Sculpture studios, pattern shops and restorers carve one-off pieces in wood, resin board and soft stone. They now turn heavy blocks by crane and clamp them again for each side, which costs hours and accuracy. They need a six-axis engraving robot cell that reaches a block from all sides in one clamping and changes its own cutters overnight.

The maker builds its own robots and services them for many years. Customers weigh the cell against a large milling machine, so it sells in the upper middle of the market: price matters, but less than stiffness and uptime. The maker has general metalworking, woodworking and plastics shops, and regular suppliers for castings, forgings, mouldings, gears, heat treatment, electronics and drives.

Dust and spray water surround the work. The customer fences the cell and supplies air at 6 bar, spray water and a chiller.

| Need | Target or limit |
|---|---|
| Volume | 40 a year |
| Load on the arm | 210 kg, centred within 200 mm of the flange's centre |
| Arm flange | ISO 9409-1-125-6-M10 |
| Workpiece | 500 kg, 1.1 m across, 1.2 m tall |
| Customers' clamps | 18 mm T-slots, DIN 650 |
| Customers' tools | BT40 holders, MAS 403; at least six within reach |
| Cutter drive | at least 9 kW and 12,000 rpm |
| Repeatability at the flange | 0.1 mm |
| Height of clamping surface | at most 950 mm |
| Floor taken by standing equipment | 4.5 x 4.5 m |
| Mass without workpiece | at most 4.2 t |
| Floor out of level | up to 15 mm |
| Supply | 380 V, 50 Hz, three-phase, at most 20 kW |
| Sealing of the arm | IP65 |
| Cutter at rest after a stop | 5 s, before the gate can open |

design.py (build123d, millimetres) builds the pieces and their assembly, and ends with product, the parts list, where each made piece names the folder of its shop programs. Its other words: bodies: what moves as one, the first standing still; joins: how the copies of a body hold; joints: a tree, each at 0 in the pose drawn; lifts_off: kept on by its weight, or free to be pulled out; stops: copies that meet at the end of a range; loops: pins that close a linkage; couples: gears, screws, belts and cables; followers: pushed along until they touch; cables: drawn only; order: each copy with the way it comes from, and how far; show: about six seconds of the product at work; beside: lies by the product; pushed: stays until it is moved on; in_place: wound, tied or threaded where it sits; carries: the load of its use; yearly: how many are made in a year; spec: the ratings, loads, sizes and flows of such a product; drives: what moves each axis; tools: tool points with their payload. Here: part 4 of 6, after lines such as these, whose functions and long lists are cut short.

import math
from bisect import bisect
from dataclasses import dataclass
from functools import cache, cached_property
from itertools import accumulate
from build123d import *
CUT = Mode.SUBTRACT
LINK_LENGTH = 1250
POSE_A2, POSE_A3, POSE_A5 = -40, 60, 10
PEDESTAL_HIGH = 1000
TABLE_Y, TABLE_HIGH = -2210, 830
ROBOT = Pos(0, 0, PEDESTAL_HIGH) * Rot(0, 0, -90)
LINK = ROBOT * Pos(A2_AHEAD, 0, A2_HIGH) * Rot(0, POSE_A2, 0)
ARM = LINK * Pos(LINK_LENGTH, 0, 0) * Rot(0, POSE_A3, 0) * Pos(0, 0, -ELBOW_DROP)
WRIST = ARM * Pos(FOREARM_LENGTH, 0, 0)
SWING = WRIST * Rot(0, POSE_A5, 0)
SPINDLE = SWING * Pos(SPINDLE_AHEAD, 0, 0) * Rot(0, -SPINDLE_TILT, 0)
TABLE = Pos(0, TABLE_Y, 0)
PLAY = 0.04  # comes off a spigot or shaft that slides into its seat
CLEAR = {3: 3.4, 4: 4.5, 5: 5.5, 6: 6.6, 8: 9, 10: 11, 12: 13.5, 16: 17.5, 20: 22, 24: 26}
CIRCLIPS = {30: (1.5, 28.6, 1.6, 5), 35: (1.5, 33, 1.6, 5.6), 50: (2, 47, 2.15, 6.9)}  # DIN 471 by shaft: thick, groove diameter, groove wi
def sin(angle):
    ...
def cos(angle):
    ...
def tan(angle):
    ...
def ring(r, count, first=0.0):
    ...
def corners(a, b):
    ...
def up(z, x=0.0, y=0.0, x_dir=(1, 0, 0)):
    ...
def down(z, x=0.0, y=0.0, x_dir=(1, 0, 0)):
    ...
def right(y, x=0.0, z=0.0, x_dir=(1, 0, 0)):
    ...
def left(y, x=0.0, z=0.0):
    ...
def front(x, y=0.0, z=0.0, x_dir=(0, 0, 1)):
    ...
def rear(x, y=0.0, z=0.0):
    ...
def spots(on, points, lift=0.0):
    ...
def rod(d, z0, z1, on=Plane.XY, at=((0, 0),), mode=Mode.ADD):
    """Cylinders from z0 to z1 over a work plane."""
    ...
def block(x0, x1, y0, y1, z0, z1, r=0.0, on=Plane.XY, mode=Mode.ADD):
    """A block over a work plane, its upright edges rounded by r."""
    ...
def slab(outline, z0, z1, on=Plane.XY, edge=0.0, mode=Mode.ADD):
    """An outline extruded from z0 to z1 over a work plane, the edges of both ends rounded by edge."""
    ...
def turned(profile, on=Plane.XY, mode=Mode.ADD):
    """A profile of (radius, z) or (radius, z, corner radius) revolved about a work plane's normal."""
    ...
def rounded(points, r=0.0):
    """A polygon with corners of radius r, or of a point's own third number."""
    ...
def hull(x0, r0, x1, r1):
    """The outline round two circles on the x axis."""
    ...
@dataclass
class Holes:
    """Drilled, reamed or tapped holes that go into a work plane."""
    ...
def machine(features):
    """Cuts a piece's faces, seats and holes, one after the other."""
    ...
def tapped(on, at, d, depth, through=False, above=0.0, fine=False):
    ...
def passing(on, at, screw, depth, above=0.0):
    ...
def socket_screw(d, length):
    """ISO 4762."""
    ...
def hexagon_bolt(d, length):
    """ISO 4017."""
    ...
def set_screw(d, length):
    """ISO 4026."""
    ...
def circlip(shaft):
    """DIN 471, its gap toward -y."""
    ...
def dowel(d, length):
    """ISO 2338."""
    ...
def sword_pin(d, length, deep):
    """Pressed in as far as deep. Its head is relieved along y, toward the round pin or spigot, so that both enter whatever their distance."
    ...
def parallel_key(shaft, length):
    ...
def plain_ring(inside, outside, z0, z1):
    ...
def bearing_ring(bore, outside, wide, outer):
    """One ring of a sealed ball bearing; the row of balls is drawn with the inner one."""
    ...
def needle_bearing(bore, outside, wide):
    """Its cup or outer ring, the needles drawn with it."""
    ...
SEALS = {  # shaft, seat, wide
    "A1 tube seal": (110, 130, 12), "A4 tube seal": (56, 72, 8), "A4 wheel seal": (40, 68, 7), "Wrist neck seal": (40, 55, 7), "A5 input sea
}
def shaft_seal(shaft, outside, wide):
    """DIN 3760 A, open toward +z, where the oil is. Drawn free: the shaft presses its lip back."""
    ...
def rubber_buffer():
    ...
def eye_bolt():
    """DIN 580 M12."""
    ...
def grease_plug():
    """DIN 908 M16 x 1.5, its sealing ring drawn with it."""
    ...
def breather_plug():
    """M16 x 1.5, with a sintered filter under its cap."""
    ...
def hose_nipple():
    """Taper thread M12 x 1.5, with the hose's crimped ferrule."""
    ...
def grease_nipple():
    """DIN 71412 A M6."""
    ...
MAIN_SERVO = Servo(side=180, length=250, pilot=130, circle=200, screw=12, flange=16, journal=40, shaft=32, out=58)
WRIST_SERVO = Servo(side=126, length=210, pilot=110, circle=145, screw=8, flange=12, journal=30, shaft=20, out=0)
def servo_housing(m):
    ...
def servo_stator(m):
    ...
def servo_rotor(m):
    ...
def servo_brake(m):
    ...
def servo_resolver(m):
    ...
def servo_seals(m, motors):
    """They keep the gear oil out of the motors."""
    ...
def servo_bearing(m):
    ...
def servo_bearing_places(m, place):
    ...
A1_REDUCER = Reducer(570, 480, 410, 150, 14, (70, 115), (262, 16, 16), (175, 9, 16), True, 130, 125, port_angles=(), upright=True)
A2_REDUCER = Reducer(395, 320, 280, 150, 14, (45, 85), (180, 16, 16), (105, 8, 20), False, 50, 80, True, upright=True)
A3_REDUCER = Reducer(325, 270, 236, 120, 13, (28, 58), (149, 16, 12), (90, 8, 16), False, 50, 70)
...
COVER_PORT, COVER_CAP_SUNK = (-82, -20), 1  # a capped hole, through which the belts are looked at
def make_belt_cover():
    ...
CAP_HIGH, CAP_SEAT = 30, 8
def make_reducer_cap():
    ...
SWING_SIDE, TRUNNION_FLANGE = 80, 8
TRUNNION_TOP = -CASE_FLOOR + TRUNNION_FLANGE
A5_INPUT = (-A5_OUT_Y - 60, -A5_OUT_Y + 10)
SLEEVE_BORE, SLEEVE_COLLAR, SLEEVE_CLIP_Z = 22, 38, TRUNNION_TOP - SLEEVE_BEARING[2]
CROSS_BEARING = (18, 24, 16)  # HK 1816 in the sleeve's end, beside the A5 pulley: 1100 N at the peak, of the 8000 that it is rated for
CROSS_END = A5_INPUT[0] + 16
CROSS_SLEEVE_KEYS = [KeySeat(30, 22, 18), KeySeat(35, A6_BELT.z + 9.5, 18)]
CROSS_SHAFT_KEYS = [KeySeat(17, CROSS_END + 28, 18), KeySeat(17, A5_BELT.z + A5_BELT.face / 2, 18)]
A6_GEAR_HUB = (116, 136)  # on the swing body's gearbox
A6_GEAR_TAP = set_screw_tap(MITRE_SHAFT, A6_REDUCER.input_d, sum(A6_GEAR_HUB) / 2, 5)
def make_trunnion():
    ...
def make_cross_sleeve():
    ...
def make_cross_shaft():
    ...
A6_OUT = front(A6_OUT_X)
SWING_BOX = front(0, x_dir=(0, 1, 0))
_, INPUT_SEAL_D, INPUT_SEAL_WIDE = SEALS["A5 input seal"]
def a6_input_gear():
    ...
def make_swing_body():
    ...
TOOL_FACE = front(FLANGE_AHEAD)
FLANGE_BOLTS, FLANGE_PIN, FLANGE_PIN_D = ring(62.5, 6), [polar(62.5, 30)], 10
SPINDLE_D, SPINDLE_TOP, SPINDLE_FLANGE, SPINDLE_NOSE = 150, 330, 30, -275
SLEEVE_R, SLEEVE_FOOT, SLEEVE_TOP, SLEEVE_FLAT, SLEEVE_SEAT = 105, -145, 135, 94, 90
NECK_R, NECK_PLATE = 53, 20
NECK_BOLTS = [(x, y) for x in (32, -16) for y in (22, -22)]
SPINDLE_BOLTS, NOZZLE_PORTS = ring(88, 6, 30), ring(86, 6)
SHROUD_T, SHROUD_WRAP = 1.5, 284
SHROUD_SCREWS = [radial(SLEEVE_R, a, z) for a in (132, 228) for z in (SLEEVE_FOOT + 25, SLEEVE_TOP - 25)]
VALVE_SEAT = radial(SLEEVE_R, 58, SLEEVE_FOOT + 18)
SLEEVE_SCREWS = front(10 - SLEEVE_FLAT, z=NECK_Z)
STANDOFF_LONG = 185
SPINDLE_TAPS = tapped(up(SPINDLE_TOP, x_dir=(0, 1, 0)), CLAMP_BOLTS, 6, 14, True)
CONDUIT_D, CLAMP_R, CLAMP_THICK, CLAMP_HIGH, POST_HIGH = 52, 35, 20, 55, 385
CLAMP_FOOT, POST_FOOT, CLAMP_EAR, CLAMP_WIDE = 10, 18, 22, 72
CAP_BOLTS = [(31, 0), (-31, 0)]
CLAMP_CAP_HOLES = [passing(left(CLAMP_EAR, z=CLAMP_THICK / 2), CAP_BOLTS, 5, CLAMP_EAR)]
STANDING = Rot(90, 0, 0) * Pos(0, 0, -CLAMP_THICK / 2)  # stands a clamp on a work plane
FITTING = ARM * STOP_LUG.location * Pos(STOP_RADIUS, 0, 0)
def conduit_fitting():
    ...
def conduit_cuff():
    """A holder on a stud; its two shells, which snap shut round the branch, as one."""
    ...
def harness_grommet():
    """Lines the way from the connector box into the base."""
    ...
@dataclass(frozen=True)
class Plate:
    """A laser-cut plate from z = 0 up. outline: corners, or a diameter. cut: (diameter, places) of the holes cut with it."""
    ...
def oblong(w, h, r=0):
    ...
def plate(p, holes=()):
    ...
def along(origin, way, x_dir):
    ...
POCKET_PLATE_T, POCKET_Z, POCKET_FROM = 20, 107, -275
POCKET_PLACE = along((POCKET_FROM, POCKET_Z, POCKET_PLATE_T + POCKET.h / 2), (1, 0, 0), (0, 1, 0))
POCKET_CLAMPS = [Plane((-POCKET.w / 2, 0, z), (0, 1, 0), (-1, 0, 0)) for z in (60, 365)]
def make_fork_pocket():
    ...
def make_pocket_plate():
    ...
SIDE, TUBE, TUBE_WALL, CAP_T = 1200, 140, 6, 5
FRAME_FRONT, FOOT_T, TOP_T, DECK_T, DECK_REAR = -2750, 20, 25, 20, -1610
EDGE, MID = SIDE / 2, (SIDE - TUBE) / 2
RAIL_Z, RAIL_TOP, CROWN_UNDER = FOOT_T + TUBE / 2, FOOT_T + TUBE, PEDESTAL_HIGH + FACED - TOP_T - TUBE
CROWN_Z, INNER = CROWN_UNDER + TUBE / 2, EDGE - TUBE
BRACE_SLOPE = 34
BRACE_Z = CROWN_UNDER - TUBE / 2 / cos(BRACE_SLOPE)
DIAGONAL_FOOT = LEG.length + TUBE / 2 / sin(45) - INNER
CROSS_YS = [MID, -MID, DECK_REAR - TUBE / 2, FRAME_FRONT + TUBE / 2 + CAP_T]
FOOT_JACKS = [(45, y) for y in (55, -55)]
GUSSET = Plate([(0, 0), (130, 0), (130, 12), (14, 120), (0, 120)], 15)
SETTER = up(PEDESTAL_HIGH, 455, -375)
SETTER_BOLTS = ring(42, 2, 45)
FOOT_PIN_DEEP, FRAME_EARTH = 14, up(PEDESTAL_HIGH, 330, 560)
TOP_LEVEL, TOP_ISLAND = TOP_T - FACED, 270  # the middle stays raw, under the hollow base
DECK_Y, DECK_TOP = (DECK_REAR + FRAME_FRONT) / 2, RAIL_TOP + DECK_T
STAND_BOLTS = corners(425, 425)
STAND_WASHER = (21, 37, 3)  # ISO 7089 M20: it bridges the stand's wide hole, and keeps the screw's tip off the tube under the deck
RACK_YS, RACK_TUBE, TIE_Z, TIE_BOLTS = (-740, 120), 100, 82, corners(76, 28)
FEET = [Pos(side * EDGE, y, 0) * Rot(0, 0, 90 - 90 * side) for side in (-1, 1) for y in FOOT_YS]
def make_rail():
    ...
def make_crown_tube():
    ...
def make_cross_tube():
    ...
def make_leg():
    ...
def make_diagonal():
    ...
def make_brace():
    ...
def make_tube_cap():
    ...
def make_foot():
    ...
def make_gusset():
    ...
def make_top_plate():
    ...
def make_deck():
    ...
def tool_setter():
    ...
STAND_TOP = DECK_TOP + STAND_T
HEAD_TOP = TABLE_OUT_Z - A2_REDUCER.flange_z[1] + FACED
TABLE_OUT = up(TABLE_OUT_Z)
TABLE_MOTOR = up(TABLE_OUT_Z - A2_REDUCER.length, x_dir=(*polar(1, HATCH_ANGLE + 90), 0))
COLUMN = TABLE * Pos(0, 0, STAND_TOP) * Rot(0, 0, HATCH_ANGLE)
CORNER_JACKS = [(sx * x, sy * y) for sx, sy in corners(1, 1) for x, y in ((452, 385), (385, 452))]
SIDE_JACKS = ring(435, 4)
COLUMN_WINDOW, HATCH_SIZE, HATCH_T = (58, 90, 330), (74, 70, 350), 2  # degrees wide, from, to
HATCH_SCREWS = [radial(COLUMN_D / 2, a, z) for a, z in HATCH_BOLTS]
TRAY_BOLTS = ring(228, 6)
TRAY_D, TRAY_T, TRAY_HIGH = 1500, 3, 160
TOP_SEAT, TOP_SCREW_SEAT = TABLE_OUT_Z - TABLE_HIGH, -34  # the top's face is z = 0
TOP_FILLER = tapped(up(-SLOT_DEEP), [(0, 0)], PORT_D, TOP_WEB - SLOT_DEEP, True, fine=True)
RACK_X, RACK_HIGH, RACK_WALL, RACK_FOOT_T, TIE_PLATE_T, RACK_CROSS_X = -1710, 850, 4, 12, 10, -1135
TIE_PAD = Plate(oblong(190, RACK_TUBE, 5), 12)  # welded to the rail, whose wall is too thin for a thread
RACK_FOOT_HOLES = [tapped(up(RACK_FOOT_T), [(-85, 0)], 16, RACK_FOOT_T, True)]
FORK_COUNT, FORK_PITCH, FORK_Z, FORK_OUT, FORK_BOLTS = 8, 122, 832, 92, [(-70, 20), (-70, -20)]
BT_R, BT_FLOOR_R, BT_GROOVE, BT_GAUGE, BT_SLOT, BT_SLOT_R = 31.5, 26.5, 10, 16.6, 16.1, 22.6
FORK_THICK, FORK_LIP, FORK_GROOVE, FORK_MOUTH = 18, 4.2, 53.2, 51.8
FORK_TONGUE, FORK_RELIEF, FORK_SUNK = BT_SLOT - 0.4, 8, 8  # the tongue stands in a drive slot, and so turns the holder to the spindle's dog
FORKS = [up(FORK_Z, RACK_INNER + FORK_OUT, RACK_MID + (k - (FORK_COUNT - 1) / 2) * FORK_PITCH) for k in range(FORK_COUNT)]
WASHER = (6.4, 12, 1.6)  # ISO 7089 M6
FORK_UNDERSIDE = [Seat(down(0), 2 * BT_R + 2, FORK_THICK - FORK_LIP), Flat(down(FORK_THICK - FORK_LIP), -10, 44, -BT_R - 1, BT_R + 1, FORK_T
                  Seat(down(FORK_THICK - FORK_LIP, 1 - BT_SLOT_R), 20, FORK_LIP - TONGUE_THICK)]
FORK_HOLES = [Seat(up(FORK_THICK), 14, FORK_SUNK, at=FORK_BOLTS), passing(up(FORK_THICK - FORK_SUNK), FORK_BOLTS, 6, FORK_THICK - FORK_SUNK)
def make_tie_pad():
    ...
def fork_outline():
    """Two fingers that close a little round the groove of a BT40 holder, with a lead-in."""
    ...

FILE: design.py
@cache
def make_tool_fork():
    with BuildPart() as part:
        extrude(fork_outline(), FORK_THICK, (0, 0, 1))
        machine([*FORK_UNDERSIDE, *FORK_HOLES])
    return part.part


@cache
def tool_holder():
    """BT40 with pull stud, collet nut and cutter; the middle of its groove is z = 0."""
    rim, floor, top, end = BT_GROOVE / 2, BT_GROOVE / 2 - (BT_R - BT_FLOOR_R) * tan(30), BT_GAUGE - 2, BT_GAUGE + 65.4
    with BuildPart() as part:
        turned([(0, -146), (6, -146), (6, -58), (18, -58), (24, -52), (24, -32), (20, -32), (20, top - 25), (BT_R, top - 25), (BT_R, -rim), (BT_FLOOR_R, -floor), (BT_FLOOR_R, floor), (BT_R, rim), (BT_R, top),
                (22.2, top), (22.2, BT_GAUGE), (12.7, end), (11.5, end), (11.5, end + 6), (5, end + 8), (5, end + 26), (7.5, end + 28), (7.5, end + 33), (5, end + 35), (0, end + 35)])
        for on in (front(BT_SLOT_R), rear(-BT_SLOT_R)):
            slab(hull(top - 21 + BT_SLOT / 2, BT_SLOT / 2, top, BT_SLOT / 2), 0, 10, on, mode=CUT)
    return part.part


# ---------------------------------------------------------------- switch cabinet: x across it, y back from its front

CABINET = Pos(-1710, 620, 0)
CAB_WIDE, CAB_DEEP, CAB_FOOT, CAB_BROW, CAB_KNEE, CAB_HIGH, CAB_SLOPE, CAB_T, CAB_BEND = 600, 450, 60, 812, 852, 995, 50, 2, 2
CAB_RUN = (CAB_HIGH - CAB_KNEE) / tan(CAB_SLOPE)
CONSOLE = Plane((0, CAB_RUN / 2, (CAB_KNEE + CAB_HIGH) / 2), (1, 0, 0), (0, -sin(CAB_SLOPE), cos(CAB_SLOPE)))
BUTTON_XS, BUTTON_HOLE = (-85, 5, 80), 22.5  # key switch, stop button, start button
BEACON = up(CAB_HIGH, 265, 150)
CAB_HOLES = [Holes(CONSOLE, [(x, 0) for x in BUTTON_XS], BUTTON_HOLE, CAB_T), Holes(BEACON, [(0, 0)], 18.5, CAB_T)]
CAB_INNER = CAB_WIDE - 2 * CAB_T
CAB_PROFILE = [(0, CAB_FOOT), (CAB_DEEP, CAB_FOOT), (CAB_DEEP, CAB_HIGH), (CAB_RUN, CAB_HIGH), (0, CAB_KNEE)]
CAB_INSIDE = [
    (CAB_T, CAB_FOOT), (CAB_DEEP - CAB_T, CAB_FOOT), (CAB_DEEP - CAB_T, CAB_HIGH - CAB_T, CAB_BEND), (CAB_RUN + CAB_T * tan(CAB_SLOPE / 2), CAB_HIGH - CAB_T, CAB_BEND), (CAB_T, CAB_KNEE - CAB_T * tan(45 - CAB_SLOPE / 2), CAB_BEND),
]
GLAND_SIZES = {  # thread: widest cable, spanner, height
    63: (54, 74, 40), 40: (32, 53, 46), 25: (17, 30, 30), 20: (13, 25, 27),
}
WAYS_OUT = {  # thread, y, z, on the right side
    "conduit": (63, 230, 290), "mains": (40, 80, 150), "controller": (25, 155, 130), "signals": (20, 215, 130), "setter": (20, 262, 130), "valve": (20, 309, 130), "earth": (20, 356, 130), "bus": (20, 309, 190),
    "gate": (20, 262, 190), "water": (20, 356, 190),
}
SWITCH_PLACE = (90, 470)  # y, z of the main switch
VALVE_PLACES, VALVE_BOLTS = [(330, 460), (345, 290), (335, 590)], [(-17.5, 9), (17.5, 9)]  # y, z, outside: the tool release's valve, the spray water's, and the sealing air's regulator
SWITCH_PEG, SWITCH_PEG_D = 20, 4  # above its bush; it keeps the switch from turning in the side
FAN_PLACES, FAN_SIDE, FAN_BORE, FAN_DEEP = [(180, 260), (180, 700)], 172, 160, 55  # y, z: in at the left, out at the right
FAN_TAPS = tapped(down(0), corners(74, 74), 5, 12)


def fan_holes(y, z):
    return (FAN_BORE, [(y, z)]), (CLEAR[5], [(y + a, z + b) for a, b in FAN_TAPS.at])


CAB_SIDE = Plate(CAB_INSIDE, CAB_T, fan_holes(*FAN_PLACES[0]))
CAB_GLAND_SIDE = Plate(CAB_INSIDE, CAB_T, (
    *fan_holes(*FAN_PLACES[1]), *((d + 0.5, [(y, z)]) for d, y, z in WAYS_OUT.values()), (BUTTON_HOLE, [SWITCH_PLACE]),
    (SWITCH_PEG_D + 0.4, [(SWITCH_PLACE[0], SWITCH_PLACE[1] + SWITCH_PEG)]), (CLEAR[3], [(y - b, z + a) for y, z in VALVE_PLACES for a, b in VALVE_BOLTS]),
))
CAB_FRAME_T, CAB_FLOOR_T, GRILLE_T = 5, 5, 3
CAB_FRAME_HIGH = CAB_BROW + 20 - CAB_FOOT
PANEL_HIGH = CAB_BROW - CAB_FOOT - 8
PANEL_BOLTS, CAB_FEET = corners(268, PANEL_HIGH / 2 - 18), corners(250, 170)
CAB_FRAME_HOLES = [tapped(up(CAB_FRAME_T, 0, -10), PANEL_BOLTS, 5, CAB_FRAME_T, True)]
CAB_FRAME, CAB_WINDOW = Plate(oblong(CAB_INNER, CAB_FRAME_HIGH), CAB_FRAME_T), oblong(490, CAB_FRAME_HIGH - 110, 10)
PANEL_EARTH = [(200, -280)]  # a flush stud for the panel's own earth wire
CAB_PANEL = Plate(oblong(CAB_WIDE - 36, PANEL_HIGH, 4), CAB_T, ((CLEAR[5], PANEL_BOLTS), (6, PANEL_EARTH)))
CAB_FLOOR = Plate(oblong(CAB_INNER, CAB_DEEP - 2 * CAB_T - CAB_FRAME_T), CAB_FLOOR_T)
CAB_FLOOR_HOLES = [tapped(up(CAB_FLOOR_T), CAB_FEET, 12, CAB_FLOOR_T, True)]
CAB_FLOOR_PLACE = CABINET * Pos(0, (CAB_DEEP + CAB_FRAME_T) / 2, CAB_FOOT)
MOUNT_T, MOUNT = 5, CABINET * right(CAB_DEEP - 40, 0, 450).location
DEVICES = {  # wide, high, deep, places on the mounting plate
    "inverter": (200, 320, 190, [(-110, 90)]), "supply": (64, 130, 115, [(45, 180)]), "relay": (46, 100, 115, [(115, 180)]), "io": (80, 100, 75, [(195, 180)]), "contactor": (56, 90, 95, [(70, -20), (170, -20)]),
    "breaker": (54, 84, 76, [(170, -200), (90, -200), (10, -200)]), "earth": (110, 40, 44, [(-120, -230)]), "monitor": (23, 90, 80, [(15, -20)]), "resistor": (60, 165, 44, [(-212, -205)]),
}
MOUNT_PLATE = Plate(oblong(CAB_INNER, 660), MOUNT_T)


def device_bolts(kind):
    return [(0, side * (DEVICES[kind][1] / 2 + 9)) for side in (1, -1)]


DEVICE_BOLTS = [(x + dx, y + dy) for kind, sizes in DEVICES.items() for x, y in sizes[3] for dx, dy in device_bolts(kind)]
MOUNT_HOLES = [tapped(up(MOUNT_T), DEVICE_BOLTS, 5, MOUNT_T, True)]


@cache
def make_cabinet_shell():
    across = Plane((0, 0, 0), (0, 1, 0), (1, 0, 0))
    with BuildPart() as part:
        slab(rounded([*CAB_PROFILE[:2], *((*p, CAB_BEND + CAB_T) for p in CAB_PROFILE[2:])]), -CAB_WIDE / 2, CAB_WIDE / 2, across)
        slab(rounded(CAB_INSIDE), -CAB_WIDE / 2, CAB_WIDE / 2, across, mode=CUT)
        block(-CAB_WIDE / 2, CAB_WIDE / 2, 0, CAB_T, CAB_FOOT, CAB_BROW, mode=CUT)
        machine(CAB_HOLES)
    return part.part


@cache
def make_cabinet_side():
    return plate(CAB_SIDE)


@cache
def make_cabinet_gland_side():
    return plate(CAB_GLAND_SIDE)


def frame_outline():
    return Face(CAB_FRAME.face().outer_wire(), [rounded(CAB_WINDOW).outer_wire()])


@cache
def make_cabinet_frame():
    with BuildPart() as part:
        extrude(frame_outline(), CAB_FRAME_T, (0, 0, 1))
        machine(CAB_FRAME_HOLES)
    return part.part


@cache
def make_cabinet_panel():
    return plate(CAB_PANEL)


@cache
def make_cabinet_floor():
    return plate(CAB_FLOOR, CAB_FLOOR_HOLES)


@cache
def make_mounting_plate():
    return plate(MOUNT_PLATE, MOUNT_HOLES)


@cache
def device(kind):
    wide, high, deep, _ = DEVICES[kind]
    with BuildPart() as part:
        block(-wide / 2, wide / 2, -high / 2 - 18, high / 2 + 18, 0, 3, 4)
        block(-wide / 2, wide / 2, -high / 2, high / 2, 3, deep - 20, 3)
        block(-wide / 2, wide / 2, -high / 4, high / 4, deep - 20, deep, 3)
        rod(CLEAR[5], 0, 3, at=device_bolts(kind), mode=CUT)
    return part.part


@cache
def panel_button(head, high):
    with BuildPart() as part:
        turned([(0, -45), (11, -45), (11, 0), (15, 0), (15, 6), (10, 6), (10, high - 10), (head / 2, high - 10), (head / 2, high, 5), (0, high)])
    return part.part


@cache
def panel_nut(bore):
    with BuildPart() as part:
        slab(rounded(ring(0.6 * bore + 4, 6)), -CAB_T - 6, -CAB_T)
        rod(bore, -CAB_T - 6, -CAB_T, mode=CUT)
    return part.part


@cache
def cable_gland(thread):
    """Body, seal and dome nut as one, drawn open to its widest cable."""
    bore, spanner, high = GLAND_SIZES[thread]
    with BuildPart() as part:
        turned([(0, -10), (thread / 2, -10), (thread / 2, 0), (spanner / 2 - 1, 0), (spanner / 2 - 1, high, 4), (0, high)])
        slab(rounded(ring(spanner / 2 / cos(30), 6)), 0, 8)
        rod(bore, -10, high, mode=CUT)
    return part.part


@cache
def main_switch():
    with BuildPart() as part:
        block(-32, 32, -32, 32, -CAB_T - 72, -CAB_T, 4)
        rod(22, -CAB_T, 10)
        rod(SWITCH_PEG_D, -CAB_T, -0.3, at=[(SWITCH_PEG, 0)])
    return part.part


@cache
def switch_handle():
    """Outside the cabinet; its plate, ring nut and the knob that turns the switch are drawn as one."""
    with BuildPart() as part:
        block(-32, 32, -32, 32, 0, 14, 6)
        block(-28, 28, -7, 7, 14, 34, 5)
        rod(22, 0, 12, mode=CUT)
    return part.part


@cache
def air_valve():
    """Spool along x, outlet toward +y, supply toward -y, the coil at +x."""
    with BuildPart() as part:
        block(-27, 34, -13.5, 13.5, 0, 18, 1)
        block(34, 68, -13.5, 38.5, 0, 18, 3)
        rod(3.3, 0, 18, at=VALVE_BOLTS, mode=CUT)
    return part.part


COIL_TOP = 52


@cache
def line_valve(top):
    """Outlet toward +y, supply toward -y; its coil or knob stands on it."""
    with BuildPart() as part:
        block(-23, 23, -13.5, 13.5, 0, 18, 2)
        turned([(0, 18), (9, 18), (9, 22), (13, 22), (13, top, 3), (0, top)])
        rod(3.3, 0, 18, at=VALVE_BOLTS, mode=CUT)
    return part.part


@cache
def fan_grille():
    """Louvres, filter mat and gasket as one."""
    with BuildPart() as part:
        block(-95, 95, -95, 95, 0, GRILLE_T, 8)
        rod(FAN_BORE + 8, GRILLE_T, 16)
        rod(FAN_BORE, 0, 16, mode=CUT)
        for x in range(-72, 73, 12):
            half = math.sqrt((FAN_BORE / 2 + 2) ** 2 - (abs(x) + 1) ** 2)
            block(x - 1, x + 1, -half, half, 6, 16)
        rod(CLEAR[5], 0, GRILLE_T, at=FAN_TAPS.at, mode=CUT)
    return part.part


@cache
def cabinet_fan():
    """Frame, motor and finger guard; its blades are left off."""
    half = FAN_SIDE / 2
    with BuildPart() as part:
        block(-half, half, -half, half, 0, FAN_DEEP, 6)
        rod(FAN_BORE, 0, FAN_DEEP, mode=CUT)
        rod(64, 0, FAN_DEEP)
        for y in range(-70, 71, 10):
            block(-half, half, y - 1, y + 1, 0, 3)
        machine([FAN_TAPS])
    return part.part


BEACON_POLE, BEACON_LENS = 240, 56


@cache
def beacon_pole():
    with BuildPart() as part:
        turned([(0, -14), (9, -14), (9, 0), (15, 0), (15, 5), (7, 5), (7, 175), (24, 182), (24, BEACON_POLE), (6, BEACON_POLE), (6, BEACON_POLE + 3 * BEACON_LENS), (24, BEACON_POLE + 3 * BEACON_LENS),
                (24, BEACON_POLE + 3 * BEACON_LENS + 26, 6), (0, BEACON_POLE + 3 * BEACON_LENS + 26)])
    return part.part


@cache
def cabinet_foot():
    with BuildPart() as part:
        turned([(0, -CAB_FOOT), (25, -CAB_FOOT), (25, 8 - CAB_FOOT), (9, 18 - CAB_FOOT), (9, 0), (6, 0), (6, 18), (0, 18)])
    return part.part


# The robot's controller is a bought unit; only its cabinet's outside is drawn
CONTROLLER = Pos(-2590, -400, 0)
CON_WIDE, CON_DEEP, CON_FOOT, CON_PLINTH, CON_HIGH, CON_PANEL, CON_VENTS = 760, 470, 115, 90, 1325, 630, 40
CON_EYES = [(-310, 70), (290, 410)]
CON_CASTORS = [(x, y + CON_DEEP / 2) for x, y in corners(335, 185)]


@cache
def controller_cabinet():
    half, deck = CON_WIDE / 2, CON_FOOT + CON_PLINTH
    with BuildPart() as part:
        slab(rounded([(-half, 45), (45 - half, 10), (half - 45, 10), (half, 45), (half, CON_DEEP), (-half, CON_DEEP)], 6), deck, CON_HIGH)
        block(-CON_PANEL / 2, CON_PANEL / 2, 0, 12, deck + 4, CON_HIGH - 4, 3)
        add([Solid.make_box(8, 30, 56, up(CON_HIGH - 86, (k - CON_VENTS / 2) * 15 + 3.5)) for k in range(CON_VENTS)], mode=CUT)
        block(-half, half, 0, CON_DEEP, CON_FOOT, CON_FOOT + 6)
        for side in (1, -1):  # fork slots, and the strips on the roof
            block(side * (half - 85) - 85, side * (half - 85) + 85, 0, CON_DEEP, CON_FOOT, deck)
            block(side * (half - 85) - 79, side * (half - 85) + 79, 0, CON_DEEP, CON_FOOT + 6, deck - 6, mode=CUT)
            block(side * (half - 40) - 18, side * (half - 40) + 18, 50, CON_DEEP - 15, CON_HIGH - 3, CON_HIGH, mode=CUT)
        rod(12, CON_HIGH - 22, CON_HIGH, at=CON_EYES, mode=CUT)
    return part.part


@cache
def controller_castor():
    """Fork and wheel as one."""
    with BuildPart() as part:
        rod(62, CON_FOOT - 16, CON_FOOT)
        slab(rounded([(-28, CON_FOOT - 16), (28, CON_FOOT - 16), (-8, 32, 8), (-36, 32, 8)]), -20, 20, right(0))
        turned([(0, -16), (42, -16, 7), (42, 16, 7), (0, 16)], right(0, -22, 42))
    return part.part


# ---------------------------------------------------------------- connector box and resolver board, in the box's frame

BOX = ROBOT * Pos(BOX_X, 0, BOX_Z)
BOARD_SIZE, BOARD_T, BOARD_Z, BOARD_BOLTS = (84, 200), 1.6, 15, [*corners(36, 94), (20, 30), (20, -30)]
BOX_LID_BOLTS = corners(BOX_SIZE[0] / 2 - 8, BOX_SIZE[1] / 2 - 8)
BOX_TAPS = [tapped(up(BOARD_Z), BOARD_BOLTS, 3, 9, True), tapped(up(BOX_SIZE[2]), BOX_LID_BOLTS, 5, 14, True)]
SOCKETS = [Plane((-BOX_SIZE[0] / 2, y, 100), (0, 1, 0), (-1, 0, 0)) for y in (-55, 80)]  # motor power X30, data X31
SOCKET_SPANS, SOCKET_FLANGE, SOCKET_HIGH, INSERT_DEEP = (130, 83), 4, 100, 17  # EN 175301-801 housings, sizes 24 B and 10 B, by the span of their screws
MODULE_PITCH = 14.6  # X30 holds a module for each motor with its brake
SOCKET_BOLTS = [corners(span / 2, 16) for span in SOCKET_SPANS]
SOCKET_TAPS = [tapped(on, bolts, 4, BOX_WALL, True) for on, bolts in zip(SOCKETS, SOCKET_BOLTS)]


@cache
def connector_box():
    w, d, h = BOX_SIZE[0] / 2, BOX_SIZE[1] / 2, BOX_SIZE[2]
    with BuildPart() as part:
        block(-w, w, -d, d, 0, h, 10)
        block(BOX_WALL - w, w - BOX_WALL, BOX_WALL - d, d - BOX_WALL, BOX_WALL, h, 5, mode=CUT)
        rod(14, h - 24, h, at=BOX_LID_BOLTS)
        rod(8, BOX_WALL, BOARD_Z, at=BOARD_BOLTS)
        rod(HARNESS_HOLE, -BOX_WALL, 0, front(w, z=HARNESS_Z - BOX_Z), mode=CUT)
        for on, span in zip(SOCKETS, SOCKET_SPANS):
            block(9 - span / 2, span / 2 - 9, -18, 18, -BOX_WALL, 0, 3, on, CUT)
        machine([*BOX_TAPS, *SOCKET_TAPS, passing(up(BOX_WALL), BOX_BOLTS, 6, BOX_WALL)])
    return part.part


@cache
def connector_box_lid():
    return plate(Plate(oblong(*BOX_SIZE[:2], 10), BOX_WALL, ((CLEAR[5], BOX_LID_BOLTS),)))


@cache
def heavy_connector(k, gland_d):
    """Insert, bulkhead housing, locking levers, hood and gland as one."""
    half = SOCKET_SPANS[k] / 2
    with BuildPart() as part:
        block(13 - half, half - 13, -17, 17, -INSERT_DEEP, 0, 2)
        block(-half - 5, half + 5, -21.5, 21.5, 0, SOCKET_FLANGE, 4)
        block(5 - half, half - 5, -21.5, 21.5, SOCKET_FLANGE, 28, 6)
        block(6 - half, half - 6, -20.5, 20.5, 28, SOCKET_HIGH - 18, 8)
        for x in (22 - half, half - 22):
            block(x - 8, x + 8, -25, 25, 12, 42, 2)
        rod(gland_d, SOCKET_HIGH - 18, SOCKET_HIGH)
        rod(CLEAR[4], 0, SOCKET_FLANGE, at=SOCKET_BOLTS[k], mode=CUT)
    return part.part


@cache
def make_resolver_board():
    return plate(Plate(oblong(*BOARD_SIZE), BOARD_T, ((3.2, BOARD_BOLTS),)))


# ---------------------------------------------------------------- where the drives, clamps and screws stand

MAIN_MOTORS = [ROBOT * A1_MOTOR.location, ROBOT * A2_MOTOR.location, ARM * A3_MOTOR.location, TABLE * TABLE_MOTOR.location]
SMALL_MOTORS = [ARM * on.location for on in WRIST_MOTORS]
# Each reducer's case, and its carrier on the next link.
A1_CASE = A1_CARRIER = ROBOT * A1_OUT.location
MAIN_CASES = [ROBOT * A2_OUT.location, TABLE * TABLE_MOTOR.offset(A2_REDUCER.length).location]
MAIN_CARRIERS = [LINK * right(A2_OUT_Y).location, TABLE * TABLE_OUT.location]
A3_CASE, A3_CARRIER = ARM * A3_OUT.location, LINK * right(A3_OUT_Y, LINK_LENGTH).location
A4_CASE = A4_CARRIER = ARM * A4_OUT.location
A5_CASE, A5_CARRIER = WRIST * A5_OUT.location, SWING * A5_OUT.location
PINNED_CARRIERS = [(A4_REDUCER, A4_CARRIER), (A5_REDUCER, A5_CARRIER)]
A6_CASE = A6_CARRIER = SWING * A6_OUT.location
SHAFTS, CROSS_A5, CROSS_A6 = ARM * ALONG_ARM.location, WRIST * right(0).location, SWING * right(0, x_dir=(0, 0, 1)).location
MITRES = [WRIST * MITRE_BOXES[0].location, WRIST * MITRE_BOXES[1].location, SWING * SWING_BOX.location]
TOOL = SWING * TOOL_FACE.location
POCKETS = [ROBOT * on.location for on in POCKET_PADS]
PIN_SEATS = [ROBOT * HORN_FACES[0].location, ROBOT * HORN_FACES[1].location, LINK * EAR_FACE.location]
CLAMP_SEATS = [*(POCKETS[0] * POCKET_PLACE * on.location for on in POCKET_CLAMPS), *(LINK * on.location for on in LINK_CLAMPS), SPINDLE * SPINDLE_TAPS.on.offset(STANDOFF_LONG).location]
POST_SEAT = ARM * POST_PAD.location
CLAMP_CAPS = [seat * Pos(0, 0, high) * STANDING for seat, high in zip([*CLAMP_SEATS, POST_SEAT], [CLAMP_HIGH] * len(CLAMP_SEATS) + [POST_HIGH])]
BEARING_SEATS = [(ARM * rear(BULKHEAD[0]).location, A4_RETAINERS), (ARM * front(ARM_REAR).location, A5_RETAINERS)]
PULLEYS = [  # A5's two, then A6's two: place, shaft and belt
    (frame * Pos(0, 0, b.z), shaft, b) for frame, shaft, b in ((MITRES[0], MITRE_SHAFT, A5_BELT), (CROSS_A5, 17, A5_BELT), (MITRES[1], MITRE_SHAFT, A6_BELT), (CROSS_A6, 35, A6_BELT))
]
BUFFERS = [frame * on.location for frame, planes in ((ARM, ELBOW_BUFFERS), (WRIST, WRIST_BUFFERS), (ROBOT, A1_BUFFERS), (ROBOT, A2_BUFFERS)) for on in planes]
STOP_PINS = [ROBOT * A1_PIN_SEAT.location, LINK * A2_PIN_SEAT.location]
OIL_PLUGS = [ROBOT * DRAIN_OUTLET.offset(-0.5).location, ARM * OIL_LEVEL.location, TABLE * Pos(0, 0, TABLE_HIGH) * TOP_FILLER.on.location]
NIPPLES = [A1_CASE * A1_DRAIN.on.location, ROBOT * DRAIN_INLET.location]
SEAL_SEATS = {  # each seal's back, looking at its oil
    "A1 tube seal": [ROBOT * down(A1_OUT_Z + SEALS["A1 tube seal"][2]).location], "A4 tube seal": [ARM * seat.on.offset(-seat.depth).location for seat in A4_SEAL_SEATS],
    "A4 wheel seal": [ARM * rear(A4_GEAR_X + SEALS["A4 wheel seal"][2]).location], "Wrist neck seal": [WRIST * rear(WRIST_REAR + NECK_SEAL_WIDE + 1).location],
    "A5 input seal": [SWING * left(A5_OUT_Y - INPUT_SEAL_WIDE - 1).location], "A6 shaft seal": [ARM * rear(A5_TUBE_ENDS[0] + A6_SEAL_WIDE + 1).location],
}
ROLLERS = [WRIST * on.location for on in TENSIONERS]
PINIONS = [motor * Pos(0, 0, PLATE_THICK - ARM_REAR) for motor in SMALL_MOTORS]
TIE_SEATS = [along((-EDGE - TIE_PAD.thick, y, TIE_Z), (-1, 0, 0), (0, 1, 0)) for y in RACK_YS]
RACK_FEET = [Pos(RACK_X, y, 0) for y in RACK_YS]
PANEL = CABINET * right(CAB_T, 0, CAB_FOOT + CAB_FRAME_HIGH / 2 - 10).location
BUTTONS = [CABINET * place for place in spots(CONSOLE, [(x, 0) for x in BUTTON_XS])]
FANS = [CABINET * on.location for on in (front(-CAB_INNER / 2, *FAN_PLACES[0]), rear(CAB_INNER / 2, *FAN_PLACES[1]))]
GLANDS = {d: [CABINET * front(CAB_WIDE / 2, y, z).location for thread, y, z in WAYS_OUT.values() if thread == d] for d in GLAND_SIZES}
SWITCH, *VALVES = (CABINET * front(CAB_WIDE / 2, *place).location for place in (SWITCH_PLACE, *VALVE_PLACES))
AIR_VALVE, WATER_VALVE, REGULATOR = VALVES
OVER = Rot(180, 0, 0)
EARTH_STUD = PANEL * Pos(*PANEL_EARTH[0], CAB_T) * OVER


def at(frame, points, z):
    return [frame * Pos(x, y, z) for x, y in points]


def sword_place(frame, fits, z):
    """The second of two fits, its y toward the first."""
    (x0, y0), (x1, y1) = fits
    return frame * Pos(x1, y1, z) * Rot(0, 0, math.degrees(math.atan2(x1 - x0, y0 - y1)))


def case_screws(g, case):
    return at(case, g.case_bolts, -g.flange_z[0])


def through_screws(g, carrier):
    return [place * OVER for place in at(carrier, g.carrier_bolts, g.at(0.74))]


def motor_screws(m, motor):
    return [place * OVER for place in at(motor, m.bolts, -m.flange)]


def on_shaft(hub, tap, shaft, length):
    """The top of a set screw whose tip bears on the shaft."""
    return hub * tap.on.offset(length + (shaft - PLAY) / 2 + tap.on.origin.X).location


# Every screw of the arm, the spindle's bracket and the table's drive is set with thread locker
SCREWS = {  # thread, length, the places of their heads
    "Foot jack screw": (16, 50, [p for foot in FEET for p in at(foot, FOOT_JACKS, 50)]),
    "Setter screw": (6, 20, spots(SETTER, SETTER_BOLTS, 10)),
    "Foot bolt": (24, 70, at(ROBOT, FOOT_BOLTS, FOOT_HIGH)),
    "Band screw": (6, 12, [ROBOT * on.offset(BAND_PLAY + BAND_T).location for on in BAND_SCREWS]),
    "Box screw": (6, 16, at(BOX, BOX_BOLTS, BOX_WALL)),
    "Board screw": (3, 8, at(BOX, BOARD_BOLTS, BOARD_Z + BOARD_T)),
    "Socket screw": (4, 10, [p for taps in SOCKET_TAPS for p in at(BOX * taps.on.location, taps.at, SOCKET_FLANGE)]),
    "Lid screw": (5, 16, at(BOX, BOX_LID_BOLTS, BOX_SIZE[2] + BOX_WALL)),
    "A1 case screw": (16, 70, case_screws(A1_REDUCER, A1_CASE)),
    "A1 carrier screw": (16, 140, through_screws(A1_REDUCER, A1_CARRIER)),
    "Main servo screw": (12, 35, [p for motor in MAIN_MOTORS for p in motor_screws(MAIN_SERVO, motor)]),
    "A2 case screw": (16, 70, case_screws(A2_REDUCER, MAIN_CASES[0])),
    "A2 carrier screw": (20, 60, at(MAIN_CARRIERS[0], A2_REDUCER.carrier_bolts, SHOULDER_WALL)),
    "Pin screw": (6, 20, [p for seat in PIN_SEATS for p in at(seat, PIN_BOLTS, PIN_FLANGE)]),
    "Hood screw": (8, 20, at(BALANCER * MANIFOLD_TAPS.on.location, HOOD_BOLTS, 6)),
    "Pocket screw": (16, 45, [p for pad in POCKETS for p in at(pad, POCKET_BOLTS, POCKET_PLATE_T)]),

    "A3 case screw": (12, 55, case_screws(A3_REDUCER, A3_CASE)),
    "A3 carrier screw": (16, 55, at(A3_CARRIER, A3_REDUCER.carrier_bolts, ELBOW_WALL)),
    "Plate screw": (10, 45, at(ARM * rear(ARM_REAR).location, PLATE_BOLTS, PLATE_THICK)),
    "Retainer screw": (6, 12, [p for seat, points in BEARING_SEATS for p in at(seat, points, RETAINER[2])]),
    "A4 pinion screw": (6, 120, [PINIONS[0] * Pos(0, 0, A4_GEAR_X + GEAR_WIDE)]),
    "A5 pinion screw": (6, 100, [PINIONS[1] * Pos(0, 0, A5_GEAR_X + GEAR_WIDE)]),
    "Wrist servo screw": (8, 25, [p for motor in SMALL_MOTORS for p in motor_screws(WRIST_SERVO, motor)]),
    "Fitting screw": (6, 16, at(ARM * STOP_LUG.location, FITTING_BOLTS, 6)),
    "A4 case screw": (10, 45, case_screws(A4_REDUCER, A4_CASE)),
    "A4 carrier screw": (10, 90, through_screws(A4_REDUCER, A4_CARRIER)),
    "Mitre screw": (5, 16, [p for box in MITRES for p in at(box, MITRE_BOLTS, MITRE_FLANGE_Z + MITRE_FLANGE)]),
    "Trunnion screw": (6, 20, at(CROSS_A5, TRUNNION_BOLTS, TRUNNION_TOP)),
    "A5 case screw": (8, 40, [p * OVER for p in at(A5_CASE, A5_REDUCER.case_bolts, -A5_REDUCER.flange_z[1] - CAP_SEAT)]),
    "A5 carrier screw": (10, 70, through_screws(A5_REDUCER, A5_CARRIER)),
    "Cross shaft screw": (6, 25, [CROSS_A5 * down(A5_INPUT[0]).location]),
    "Tensioner screw": (6, 30, [roller * Pos(0, 0, ROLLER_GRIP) for roller in ROLLERS]),
    "Cover screw": (6, 30, at(CROSS_A5, COVER_BOLTS, COVER_SEAT - CASE_FACE)),
    "A6 case screw": (8, 30, case_screws(A6_REDUCER, A6_CASE)),
    "A6 carrier screw": (8, 25, at(TOOL, A6_REDUCER.carrier_bolts, -10)),
    "Neck screw": (10, 30, at(TOOL, FLANGE_BOLTS, NECK_PLATE)),
    "Sleeve screw": (10, 30, at(SPINDLE * SLEEVE_SCREWS.location, NECK_BOLTS, 0)),
    "Shroud screw": (5, 10, [SPINDLE * on.offset(SHROUD_T).location for on in SHROUD_SCREWS]),
    "Valve screw": (5, 35, [SPINDLE * VALVE_SEAT.offset(SHROUD_T + 24).location]),
    "Spindle screw": (8, 45, at(SPINDLE * down(SLEEVE_FOOT).location, SPINDLE_BOLTS, SPINDLE_FLANGE)),
    "Pocket clamp screw": (6, 16, [p for seat in CLAMP_SEATS[:2] for p in at(seat, CLAMP_BOLTS, CLAMP_FOOT)]),
    "Clamp screw": (6, 20, [p for seat in CLAMP_SEATS[2:] for p in at(seat, CLAMP_BOLTS, CLAMP_FOOT)]),
    "Post screw": (6, 30, at(POST_SEAT, CLAMP_BOLTS, POST_FOOT)),
    "Cap screw": (5, 30, [p for cap in CLAMP_CAPS for p in at(cap * CLAMP_CAP_HOLES[0].on.location, CAP_BOLTS, 0)]),
    "Stand screw": (20, 45, at(TABLE, STAND_BOLTS, STAND_TOP + STAND_WASHER[2])),
    "Corner jack screw": (20, 110, at(TABLE, CORNER_JACKS, DECK_TOP + 110)),
    "Side jack screw": (20, 80, at(TABLE, SIDE_JACKS, DECK_TOP + 80)),
    "Table case screw": (16, 65, case_screws(A2_REDUCER, MAIN_CASES[1])),
    "Hatch screw": (6, 12, [COLUMN * on.offset(HATCH_T).location for on in HATCH_SCREWS]),
    "Tray screw": (8, 16, at(TABLE, TRAY_BOLTS, HEAD_TOP + TRAY_T)),
    "Table top screw": (20, 80, at(TABLE, A2_REDUCER.carrier_bolts, TABLE_HIGH + TOP_SCREW_SEAT)),
    "Tie screw": (10, 20, [p for seat in TIE_SEATS for p in at(seat, TIE_BOLTS, TIE_PLATE_T)]),
    "Rack jack screw": (16, 50, [p for foot in RACK_FEET for p in at(foot, RACK_FOOT_HOLES[0].at, 50)]),
    "Fork screw": (6, 20, [p for on in FORKS for p in spots(on, FORK_BOLTS, FORK_THICK - FORK_SUNK + WASHER[2])]),
    "Device screw": (5, 8, at(MOUNT, DEVICE_BOLTS, MOUNT_T + 3)),
    "Fan screw": (5, 16, [p * OVER for fan in FANS for p in at(fan, FAN_TAPS.at, -CAB_T - GRILLE_T)]),
    "Air valve screw": (3, 25, [p for valve in VALVES for p in at(valve, VALVE_BOLTS, 18)]),
    "Earth screw": (6, 12, [FRAME_EARTH.offset(WASHER[2]).location]),
    "Panel screw": (5, 8, at(PANEL, PANEL_BOLTS, CAB_T)),
}
KEY_SEATS = {  # the shaft's frame, and the seat
    "Pinion key": [(place, MOTOR_KEY) for place in PINIONS],
    "A4 wheel key": [(SHAFTS, A4_TUBE_KEYS[0])], "A4 input key": [(SHAFTS, A4_TUBE_KEYS[1])],
    "A5 tube key": [(SHAFTS, seat) for seat in A5_TUBE_KEYS], "A6 shaft key": [(SHAFTS, A6_SHAFT_KEYS[1])],
    "Sleeve key": [(CROSS_A6, seat) for seat in CROSS_SLEEVE_KEYS], "Cross shaft key": [(CROSS_A5, seat) for seat in CROSS_SHAFT_KEYS],
}

SET_SCREWS = {  # as SCREWS
    "Motor gear set screw": (8, 8, [on_shaft(motor, MOTOR_GEAR_TAP, MAIN_SERVO.shaft, 8) for motor in MAIN_MOTORS]),
    "Pulley set screw": (6, 10, [on_shaft(place, pulley_tap(shaft, b), shaft, 10) for place, shaft, b in PULLEYS]),
    "A6 gear set screw": (5, 5, [on_shaft(MITRES[2], A6_GEAR_TAP, MITRE_SHAFT, 5)]),
}


def screws(name):
    d, length, places = (SCREWS | SET_SCREWS)[name]
    return [place * (set_screw if name in SET_SCREWS else hexagon_bolt if d > 20 else socket_screw)(d, length) for place in places]


def keys(name):
    return [frame * seat.place * parallel_key(seat.shaft, seat.length) for frame, seat in KEY_SEATS[name]]


def seals(name):
    return [place * shaft_seal(*SEALS[name]) for place in SEAL_SEATS[name]]


def each(places, piece):
    return [place * piece for place in places]


if __name__ == "__main__":
    assembly = Compound(children=[
        *each(FEET, make_foot()),  # Foot
        *each([along((x, EDGE - CAP_T, RAIL_Z), (0, -1, 0), (1, 0, 0)) for x in (-MID, MID)], make_rail()),  # Rail
        *each([along((-INNER, y, z), (1, 0, 0), (0, 1, 0)) for z, ys in ((RAIL_Z, CROSS_YS), (CROWN_Z, CROSS_YS[:2])) for y in ys], make_cross_tube()),  # Cross tube
        *each([Pos(x, y, RAIL_TOP) for x in (-MID, MID) for y in (MID, -MID)], make_leg()),  # Leg
        *each([Rot(0, 0, a) * along((-MID, DIAGONAL_FOOT, RAIL_TOP), (0, -1, 1), (0, 1, 1)) for a in (0, 180)], make_diagonal()),  # Diagonal
        *each([along((x, EDGE - CAP_T, CROWN_Z), (0, -1, 0), (1, 0, 0)) for x in (-MID, MID)], make_crown_tube()),  # Crown tube
        *each([along((x, -EDGE, BRACE_Z), (0, -cos(BRACE_SLOPE), -sin(BRACE_SLOPE)), (0, -sin(BRACE_SLOPE), cos(BRACE_SLOPE))) for x in (-MID, MID)], make_brace()),  # Brace
        *each([right(y, x, z).location for z, ys in ((RAIL_Z, (EDGE, FRAME_FRONT + CAP_T)), (CROWN_Z, (EDGE, CAP_T - EDGE))) for x in (-MID, MID) for y in ys], make_tube_cap()),  # Tube cap
        *each([foot * right(GUSSET.thick / 2, 0, FOOT_T).location for foot in FEET], make_gusset()),  # Gusset
        Pos(0, 0, PEDESTAL_HIGH - TOP_LEVEL) * make_top_plate(),  # Top plate-1
        Pos(0, DECK_Y, RAIL_TOP) * make_deck(),  # Deck-1
        *each(at(ROBOT, FOOT_PINS[:1], -FOOT_PIN_DEEP), dowel(FOOT_PIN_D, 40)),  # Foot pin
        sword_place(ROBOT, FOOT_PINS, -FOOT_PIN_DEEP) * sword_pin(FOOT_PIN_D, 40, FOOT_PIN_DEEP),  # Sword pin-1
        *each([seat * Pos(0, 0, -TIE_PAD.thick) for seat in TIE_SEATS], make_tie_pad()),  # Tie pad
        FRAME_EARTH.location * plain_ring(*WASHER[:2], 0, WASHER[2]),  # Earth washer-1
        SETTER.location * tool_setter(),  # Tool setter-1

        ROBOT * make_base(),  # Base-1
        ROBOT * Pos(0, 0, BASE_TOP) * make_stop_ring(),  # Stop ring-1
        *each(STOP_PINS, make_stop_pin()),  # Stop pin
        ROBOT * make_base_band(),  # Base band-1
        ROBOT * make_left_base_band(),  # Left base band-1
        BOX * connector_box(),  # Connector box-1
        BOX * Pos(0, 0, BOX_SIZE[2]) * connector_box_lid(),  # Connector box lid-1
        BOX * front(BOX_SIZE[0] / 2 - BOX_WALL, z=HARNESS_Z - BOX_Z).location * harness_grommet(),  # Harness grommet-1
        BOX * Pos(0, 0, BOARD_Z) * make_resolver_board(),  # Resolver board-1
        BOX * SOCKETS[0].location * heavy_connector(0, 39),  # Motor connector-1
        BOX * SOCKETS[1].location * heavy_connector(1, 24),  # Data connector-1
        ROBOT * make_carousel(),  # Carousel-1
        ROBOT * EYE_PAD.location * eye_bolt(),  # Eye bolt-1
        ROBOT * A1_FILLER.location * breather_plug(),  # Breather plug-1
        *each(NIPPLES, hose_nipple()),  # Hose nipple
        *each(OIL_PLUGS, port_plug()),  # Oil plug
        *each(POCKETS, make_pocket_plate()),  # Pocket plate
        *each([pad * POCKET_PLACE for pad in POCKETS], make_fork_pocket()),  # Fork pocket
        LINK * make_link_arm(),  # Link arm-1
        BALANCER * balancer_barrel(),  # Balancer barrel-1
        *each([BALANCER * rear(MANIFOLD_FACE - 50, z=z).location for z in (ACCUMULATOR_Z, -ACCUMULATOR_Z)], accumulator()),  # Accumulator
        BALANCER * balancer_rod(),  # Balancer rod-1
        BALANCER * rod_guard(),  # Rod guard-1
        *each([BALANCER * on.offset(-PIVOT_BEARING[2] / 2).location for on in EYES], needle_bearing(*PIVOT_BEARING)),  # Pivot bearing
        *each([BALANCER * on.location for on in EYE_SEALS], shaft_seal(*PIVOT_SEAL)),  # Pivot seal
        *each([BALANCER * on.location for on in EYE_NIPPLES], grease_nipple()),  # Grease nipple
        BALANCER * make_balancer_hood(),  # Balancer hood-1
        *each(PIN_SEATS[:2], make_horn_pin()),  # Horn pin
        PIN_SEATS[2] * make_rod_pin(),  # Rod pin-1
        ARM * make_forearm(),  # Forearm-1
        ARM * PLATE.location * make_motor_plate(),  # Motor plate-1
        *each(at(ARM * rear(ARM_REAR).location, PLATE_PINS[:1], -PLATE_PIN_DEEP), dowel(*PLATE_PIN)),  # Plate pin
        sword_place(ARM * rear(ARM_REAR).location, PLATE_PINS, -PLATE_PIN_DEEP) * sword_pin(*PLATE_PIN, PLATE_PIN_DEEP),  # Plate sword pin-1
        *each(BUFFERS, rubber_buffer()),  # Buffer
        *each([ARM * on.location for on in ARM_PLUGS], grease_plug()),  # Grease plug
        FITTING * conduit_fitting(),  # Harness fitting-1
        *each([ROBOT * on.location for on in CUFFS], conduit_cuff()),  # Conduit cuff

        *each(MAIN_MOTORS, servo_housing(MAIN_SERVO)),  # Main servo housing
        *each(MAIN_MOTORS, servo_stator(MAIN_SERVO)),  # Main servo stator
        *each(MAIN_MOTORS, servo_rotor(MAIN_SERVO)),  # Main servo rotor
        *each(MAIN_MOTORS, servo_brake(MAIN_SERVO)),  # Main servo brake
        *each(MAIN_MOTORS, servo_resolver(MAIN_SERVO)),  # Main servo resolver
        *servo_seals(MAIN_SERVO, MAIN_MOTORS),  # Main servo seal
        *each([p for motor in MAIN_MOTORS for p in servo_bearing_places(MAIN_SERVO, motor)], servo_bearing(MAIN_SERVO)),  # Main servo bearing
        *each(SMALL_MOTORS, servo_housing(WRIST_SERVO)),  # Wrist servo housing
        *each(SMALL_MOTORS, servo_stator(WRIST_SERVO)),  # Wrist servo stator
        *each(SMALL_MOTORS, servo_rotor(WRIST_SERVO)),  # Wrist servo rotor
        *each(SMALL_MOTORS, servo_brake(WRIST_SERVO)),  # Wrist servo brake
        *each(SMALL_MOTORS, servo_resolver(WRIST_SERVO)),  # Wrist servo resolver
        *servo_seals(WRIST_SERVO, SMALL_MOTORS),  # Wrist servo seal
        *each([p for motor in SMALL_MOTORS for p in servo_bearing_places(WRIST_SERVO, motor)], servo_bearing(WRIST_SERVO)),  # Wrist servo bearing

        A1_CASE * reducer_case(A1_REDUCER),  # A1 reducer case-1
        A1_CASE * reducer_seal(A1_REDUCER),  # A1 reducer seal-1
        *main_bearings(A1_REDUCER, A1_CASE),  # A1 reducer bearing
        A1_CARRIER * reducer_carrier(A1_REDUCER),  # A1 reducer carrier-1
        *discs(A1_REDUCER, A1_CARRIER),  # A1 reducer disc
        *cranks(A1_REDUCER, A1_CARRIER),  # A1 reducer crank
        A1_CARRIER * a1_centre_gear(),  # A1 reducer centre gear-1
        MAIN_MOTORS[0] * motor_gear(A1_MOTOR_Z - A1_OUT_Z + A1_GEAR_DEEP - 1),  # A1 reducer input-1
        *each(MAIN_CASES, reducer_case(A2_REDUCER)),  # Main reducer case
        *each(MAIN_CASES, reducer_seal(A2_REDUCER)),  # Main reducer seal
        *[p for case in MAIN_CASES for p in plugs(A2_REDUCER, case)],  # Main reducer plug
        *[p for case in MAIN_CASES for p in main_bearings(A2_REDUCER, case)],  # Main reducer bearing
        *each(MAIN_CARRIERS, reducer_carrier(A2_REDUCER)),  # Main reducer carrier
        *[p for carrier in MAIN_CARRIERS for p in discs(A2_REDUCER, carrier)],  # Main reducer disc
        *[p for carrier in MAIN_CARRIERS for p in cranks(A2_REDUCER, carrier)],  # Main reducer crank
        *each(MAIN_MOTORS[1::2], motor_gear(130)),  # Main reducer input
        A3_CASE * reducer_case(A3_REDUCER),  # A3 reducer case-1
        A3_CASE * reducer_seal(A3_REDUCER),  # A3 reducer seal-1
        A3_CASE * Pos(0, 0, -A3_REDUCER.length) * shaft_seal(*A3_INPUT_SEAL),  # A3 reducer input seal-1
        *plugs(A3_REDUCER, A3_CASE),  # A3 reducer plug
        *main_bearings(A3_REDUCER, A3_CASE),  # A3 reducer bearing
        A3_CARRIER * reducer_carrier(A3_REDUCER),  # A3 reducer carrier-1
        *discs(A3_REDUCER, A3_CARRIER),  # A3 reducer disc
        *cranks(A3_REDUCER, A3_CARRIER),  # A3 reducer crank
        MAIN_MOTORS[2] * motor_gear(A3_MOTOR_Y - A3_OUT_Y - 16, (68, 190)),  # A3 reducer input-1
        A4_CASE * reducer_case(A4_REDUCER),  # A4 reducer case-1
        A4_CASE * reducer_seal(A4_REDUCER),  # A4 reducer seal-1
        *plugs(A4_REDUCER, A4_CASE),  # A4 reducer plug
        *main_bearings(A4_REDUCER, A4_CASE),  # A4 reducer bearing
        A4_CARRIER * reducer_carrier(A4_REDUCER),  # A4 reducer carrier-1
        *discs(A4_REDUCER, A4_CARRIER),  # A4 reducer disc
        *cranks(A4_REDUCER, A4_CARRIER),  # A4 reducer crank
        SHAFTS * kept_gear(A4_REDUCER, A4_OUT_X, A4_INPUT, 50, A4_INPUT[0]),  # A4 reducer input-1
        A5_CASE * reducer_case(A5_REDUCER),  # A5 reducer case-1
        A5_CASE * reducer_seal(A5_REDUCER),  # A5 reducer seal-1
        *plugs(A5_REDUCER, A5_CASE),  # A5 reducer plug
        *main_bearings(A5_REDUCER, A5_CASE),  # A5 reducer bearing
        A5_CARRIER * reducer_carrier(A5_REDUCER),  # A5 reducer carrier-1
        *discs(A5_REDUCER, A5_CARRIER),  # A5 reducer disc
        *cranks(A5_REDUCER, A5_CARRIER),  # A5 reducer crank
        CROSS_A5 * kept_gear(A5_REDUCER, -A5_OUT_Y, A5_INPUT, 17, CROSS_END),  # A5 reducer input-1
        A6_CASE * reducer_case(A6_REDUCER),  # A6 reducer case-1
        A6_CASE * reducer_seal(A6_REDUCER),  # A6 reducer seal-1
        *plugs(A6_REDUCER, A6_CASE),  # A6 reducer plug
        *main_bearings(A6_REDUCER, A6_CASE),  # A6 reducer bearing
        A6_CARRIER * reducer_carrier(A6_REDUCER),  # A6 reducer carrier-1
        *discs(A6_REDUCER, A6_CARRIER),  # A6 reducer disc
        *cranks(A6_REDUCER, A6_CARRIER),  # A6 reducer crank
        MITRES[2] * a6_input_gear(),  # A6 reducer input-1
        *each(at(A1_CASE, A1_REDUCER.carrier_bolts, -A1_REDUCER.length), floor_cap()),  # A1 floor cap
        *each([sword_place(frame, [(0, 0), *g.pins], CARRIER_PIN_DEEP) * OVER for g, frame in PINNED_CARRIERS], sword_pin(*CARRIER_PIN, CARRIER_PIN_DEEP)),  # Carrier pin
        *seals("A1 tube seal"),  # A1 tube seal
        *seals("A4 tube seal"),  # A4 tube seal
        *seals("A4 wheel seal"),  # A4 wheel seal
        *seals("Wrist neck seal"),  # Wrist neck seal
        *seals("A5 input seal"),  # A5 input seal
        *seals("A6 shaft seal"),  # A6 shaft seal

        PINIONS[0] * make_a4_pinion(),  # A4 pinion-1
        PINIONS[1] * make_a5_pinion(),  # A5 pinion-1
        SHAFTS * make_a4_wheel(),  # A4 wheel-1
        SHAFTS * make_a5_wheel(),  # A5 wheel-1
        SHAFTS * make_a4_tube(),  # A4 tube-1
        SHAFTS * make_a5_tube(),  # A5 tube-1
        SHAFTS * make_a6_shaft(),  # A6 shaft-1
        *each([SHAFTS * Pos(0, 0, x) for x in STEADY_XS], needle_bearing(*STEADY_BEARING)),  # Steady bearing
        SHAFTS * Pos(0, 0, BULKHEAD[0]) * bearing_ring(*A4_BEARING, True),  # A4 bearing outer-1
        SHAFTS * Pos(0, 0, BULKHEAD[0]) * bearing_ring(*A4_BEARING, False),  # A4 bearing inner-1
        SHAFTS * Pos(0, 0, ARM_REAR - A5_BEARING[2]) * bearing_ring(*A5_BEARING, True),  # A5 bearing outer-1
        SHAFTS * Pos(0, 0, ARM_REAR - A5_BEARING[2]) * bearing_ring(*A5_BEARING, False),  # A5 bearing inner-1
        SHAFTS * Pos(0, 0, A4_CLIP_X - CIRCLIPS[50][0]) * circlip(50),  # A4 circlip-1
        SHAFTS * Pos(0, 0, A5_CLIP_X - CIRCLIPS[35][0]) * circlip(35),  # A5 circlip-1
        *each([p for seat, points in BEARING_SEATS for p in at(seat, points, 0)], plain_ring(*RETAINER[:2], 0, RETAINER[2])),  # Retainer

        WRIST * make_wrist_housing(),  # Wrist housing-1

        CROSS_A5 * Pos(0, 0, -CASE_FACE) * make_belt_cover(),  # Belt cover-1
        CROSS_A5 * down(COVER_HIGH - COVER_CAP_SUNK - CASE_FACE, *COVER_PORT).location * floor_cap(),  # Cover cap-1
        A5_CASE * Pos(0, 0, -A5_REDUCER.flange_z[1]) * OVER * make_reducer_cap(),  # Reducer cap-1
        CROSS_A5 * make_trunnion(),  # Trunnion-1
        CROSS_A5 * make_cross_shaft(),  # Cross shaft-1
        CROSS_A6 * make_cross_sleeve(),  # Cross sleeve-1
        CROSS_A6 * Pos(0, 0, A6_BELT.top - CROSS_BEARING[2]) * needle_bearing(*CROSS_BEARING),  # Cross bearing-1
        CROSS_A6 * Pos(0, 0, SLEEVE_CLIP_Z - CIRCLIPS[30][0]) * circlip(30),  # Sleeve circlip-1
        CROSS_A5 * Pos(0, 0, TRUNNION_TOP - SLEEVE_BEARING[2]) * bearing_ring(*SLEEVE_BEARING, True),  # Sleeve bearing outer-1
        CROSS_A5 * Pos(0, 0, TRUNNION_TOP - SLEEVE_BEARING[2]) * bearing_ring(*SLEEVE_BEARING, False),  # Sleeve bearing inner-1
        CROSS_A5 * Pos(0, 0, SWING_SIDE - SWING_BEARING[2]) * bearing_ring(*SWING_BEARING, True),  # Swing bearing outer-1
        CROSS_A5 * Pos(0, 0, SWING_SIDE - SWING_BEARING[2]) * bearing_ring(*SWING_BEARING, False),  # Swing bearing inner-1
        MITRES[0] * mitre_housing(),  # A5 mitre housing-1
        MITRES[0] * mitre_input(35),  # A5 mitre input-1
        MITRES[0] * mitre_output(A5_BELT.z, A5_BELT.top),  # A5 mitre output-1
        MITRES[1] * mitre_housing(),  # A6 mitre housing-1
        MITRES[1] * mitre_input(A6_SHAFT_D, True),  # A6 mitre input-1
        MITRES[1] * mitre_output(A6_BELT.z, A6_BELT.top),  # A6 mitre output-1
        MITRES[2] * mitre_housing(),  # Swing mitre housing-1
        MITRES[2] * mitre_input(30),  # Swing mitre input-1
        MITRES[2] * mitre_output(*A6_GEAR_HUB),  # Swing mitre output-1
        PULLEYS[0][0] * pulley(*PULLEYS[0][1:], flanged=True),  # Driving pulley-1
        PULLEYS[1][0] * pulley(*PULLEYS[1][1:]),  # A5 pulley-1
        PULLEYS[2][0] * pulley(*PULLEYS[2][1:]),  # A6 driving pulley-1
        PULLEYS[3][0] * pulley(*PULLEYS[3][1:], flanged=True, phase=POSE_A5),  # A6 pulley-1
        ROLLERS[0] * tensioner_hub(A5_BELT),  # Tensioner hub-1
        ROLLERS[0] * Pos(0, -ROLLER_THROW, 0) * tensioner_roller(A5_BELT),  # Tensioner roller-1
        ROLLERS[1] * tensioner_hub(A6_BELT),  # A6 tensioner hub-1
        ROLLERS[1] * Pos(0, -ROLLER_THROW, 0) * tensioner_roller(A6_BELT),  # A6 tensioner roller-1
        CROSS_A5 * Pos(0, 0, A5_BELT.z) * toothed_belt(A5_BELT),  # A5 belt-1
        CROSS_A5 * Pos(0, 0, A6_BELT.z) * toothed_belt(A6_BELT),  # A6 belt-1
        SWING * make_swing_body(),  # Swing body-1
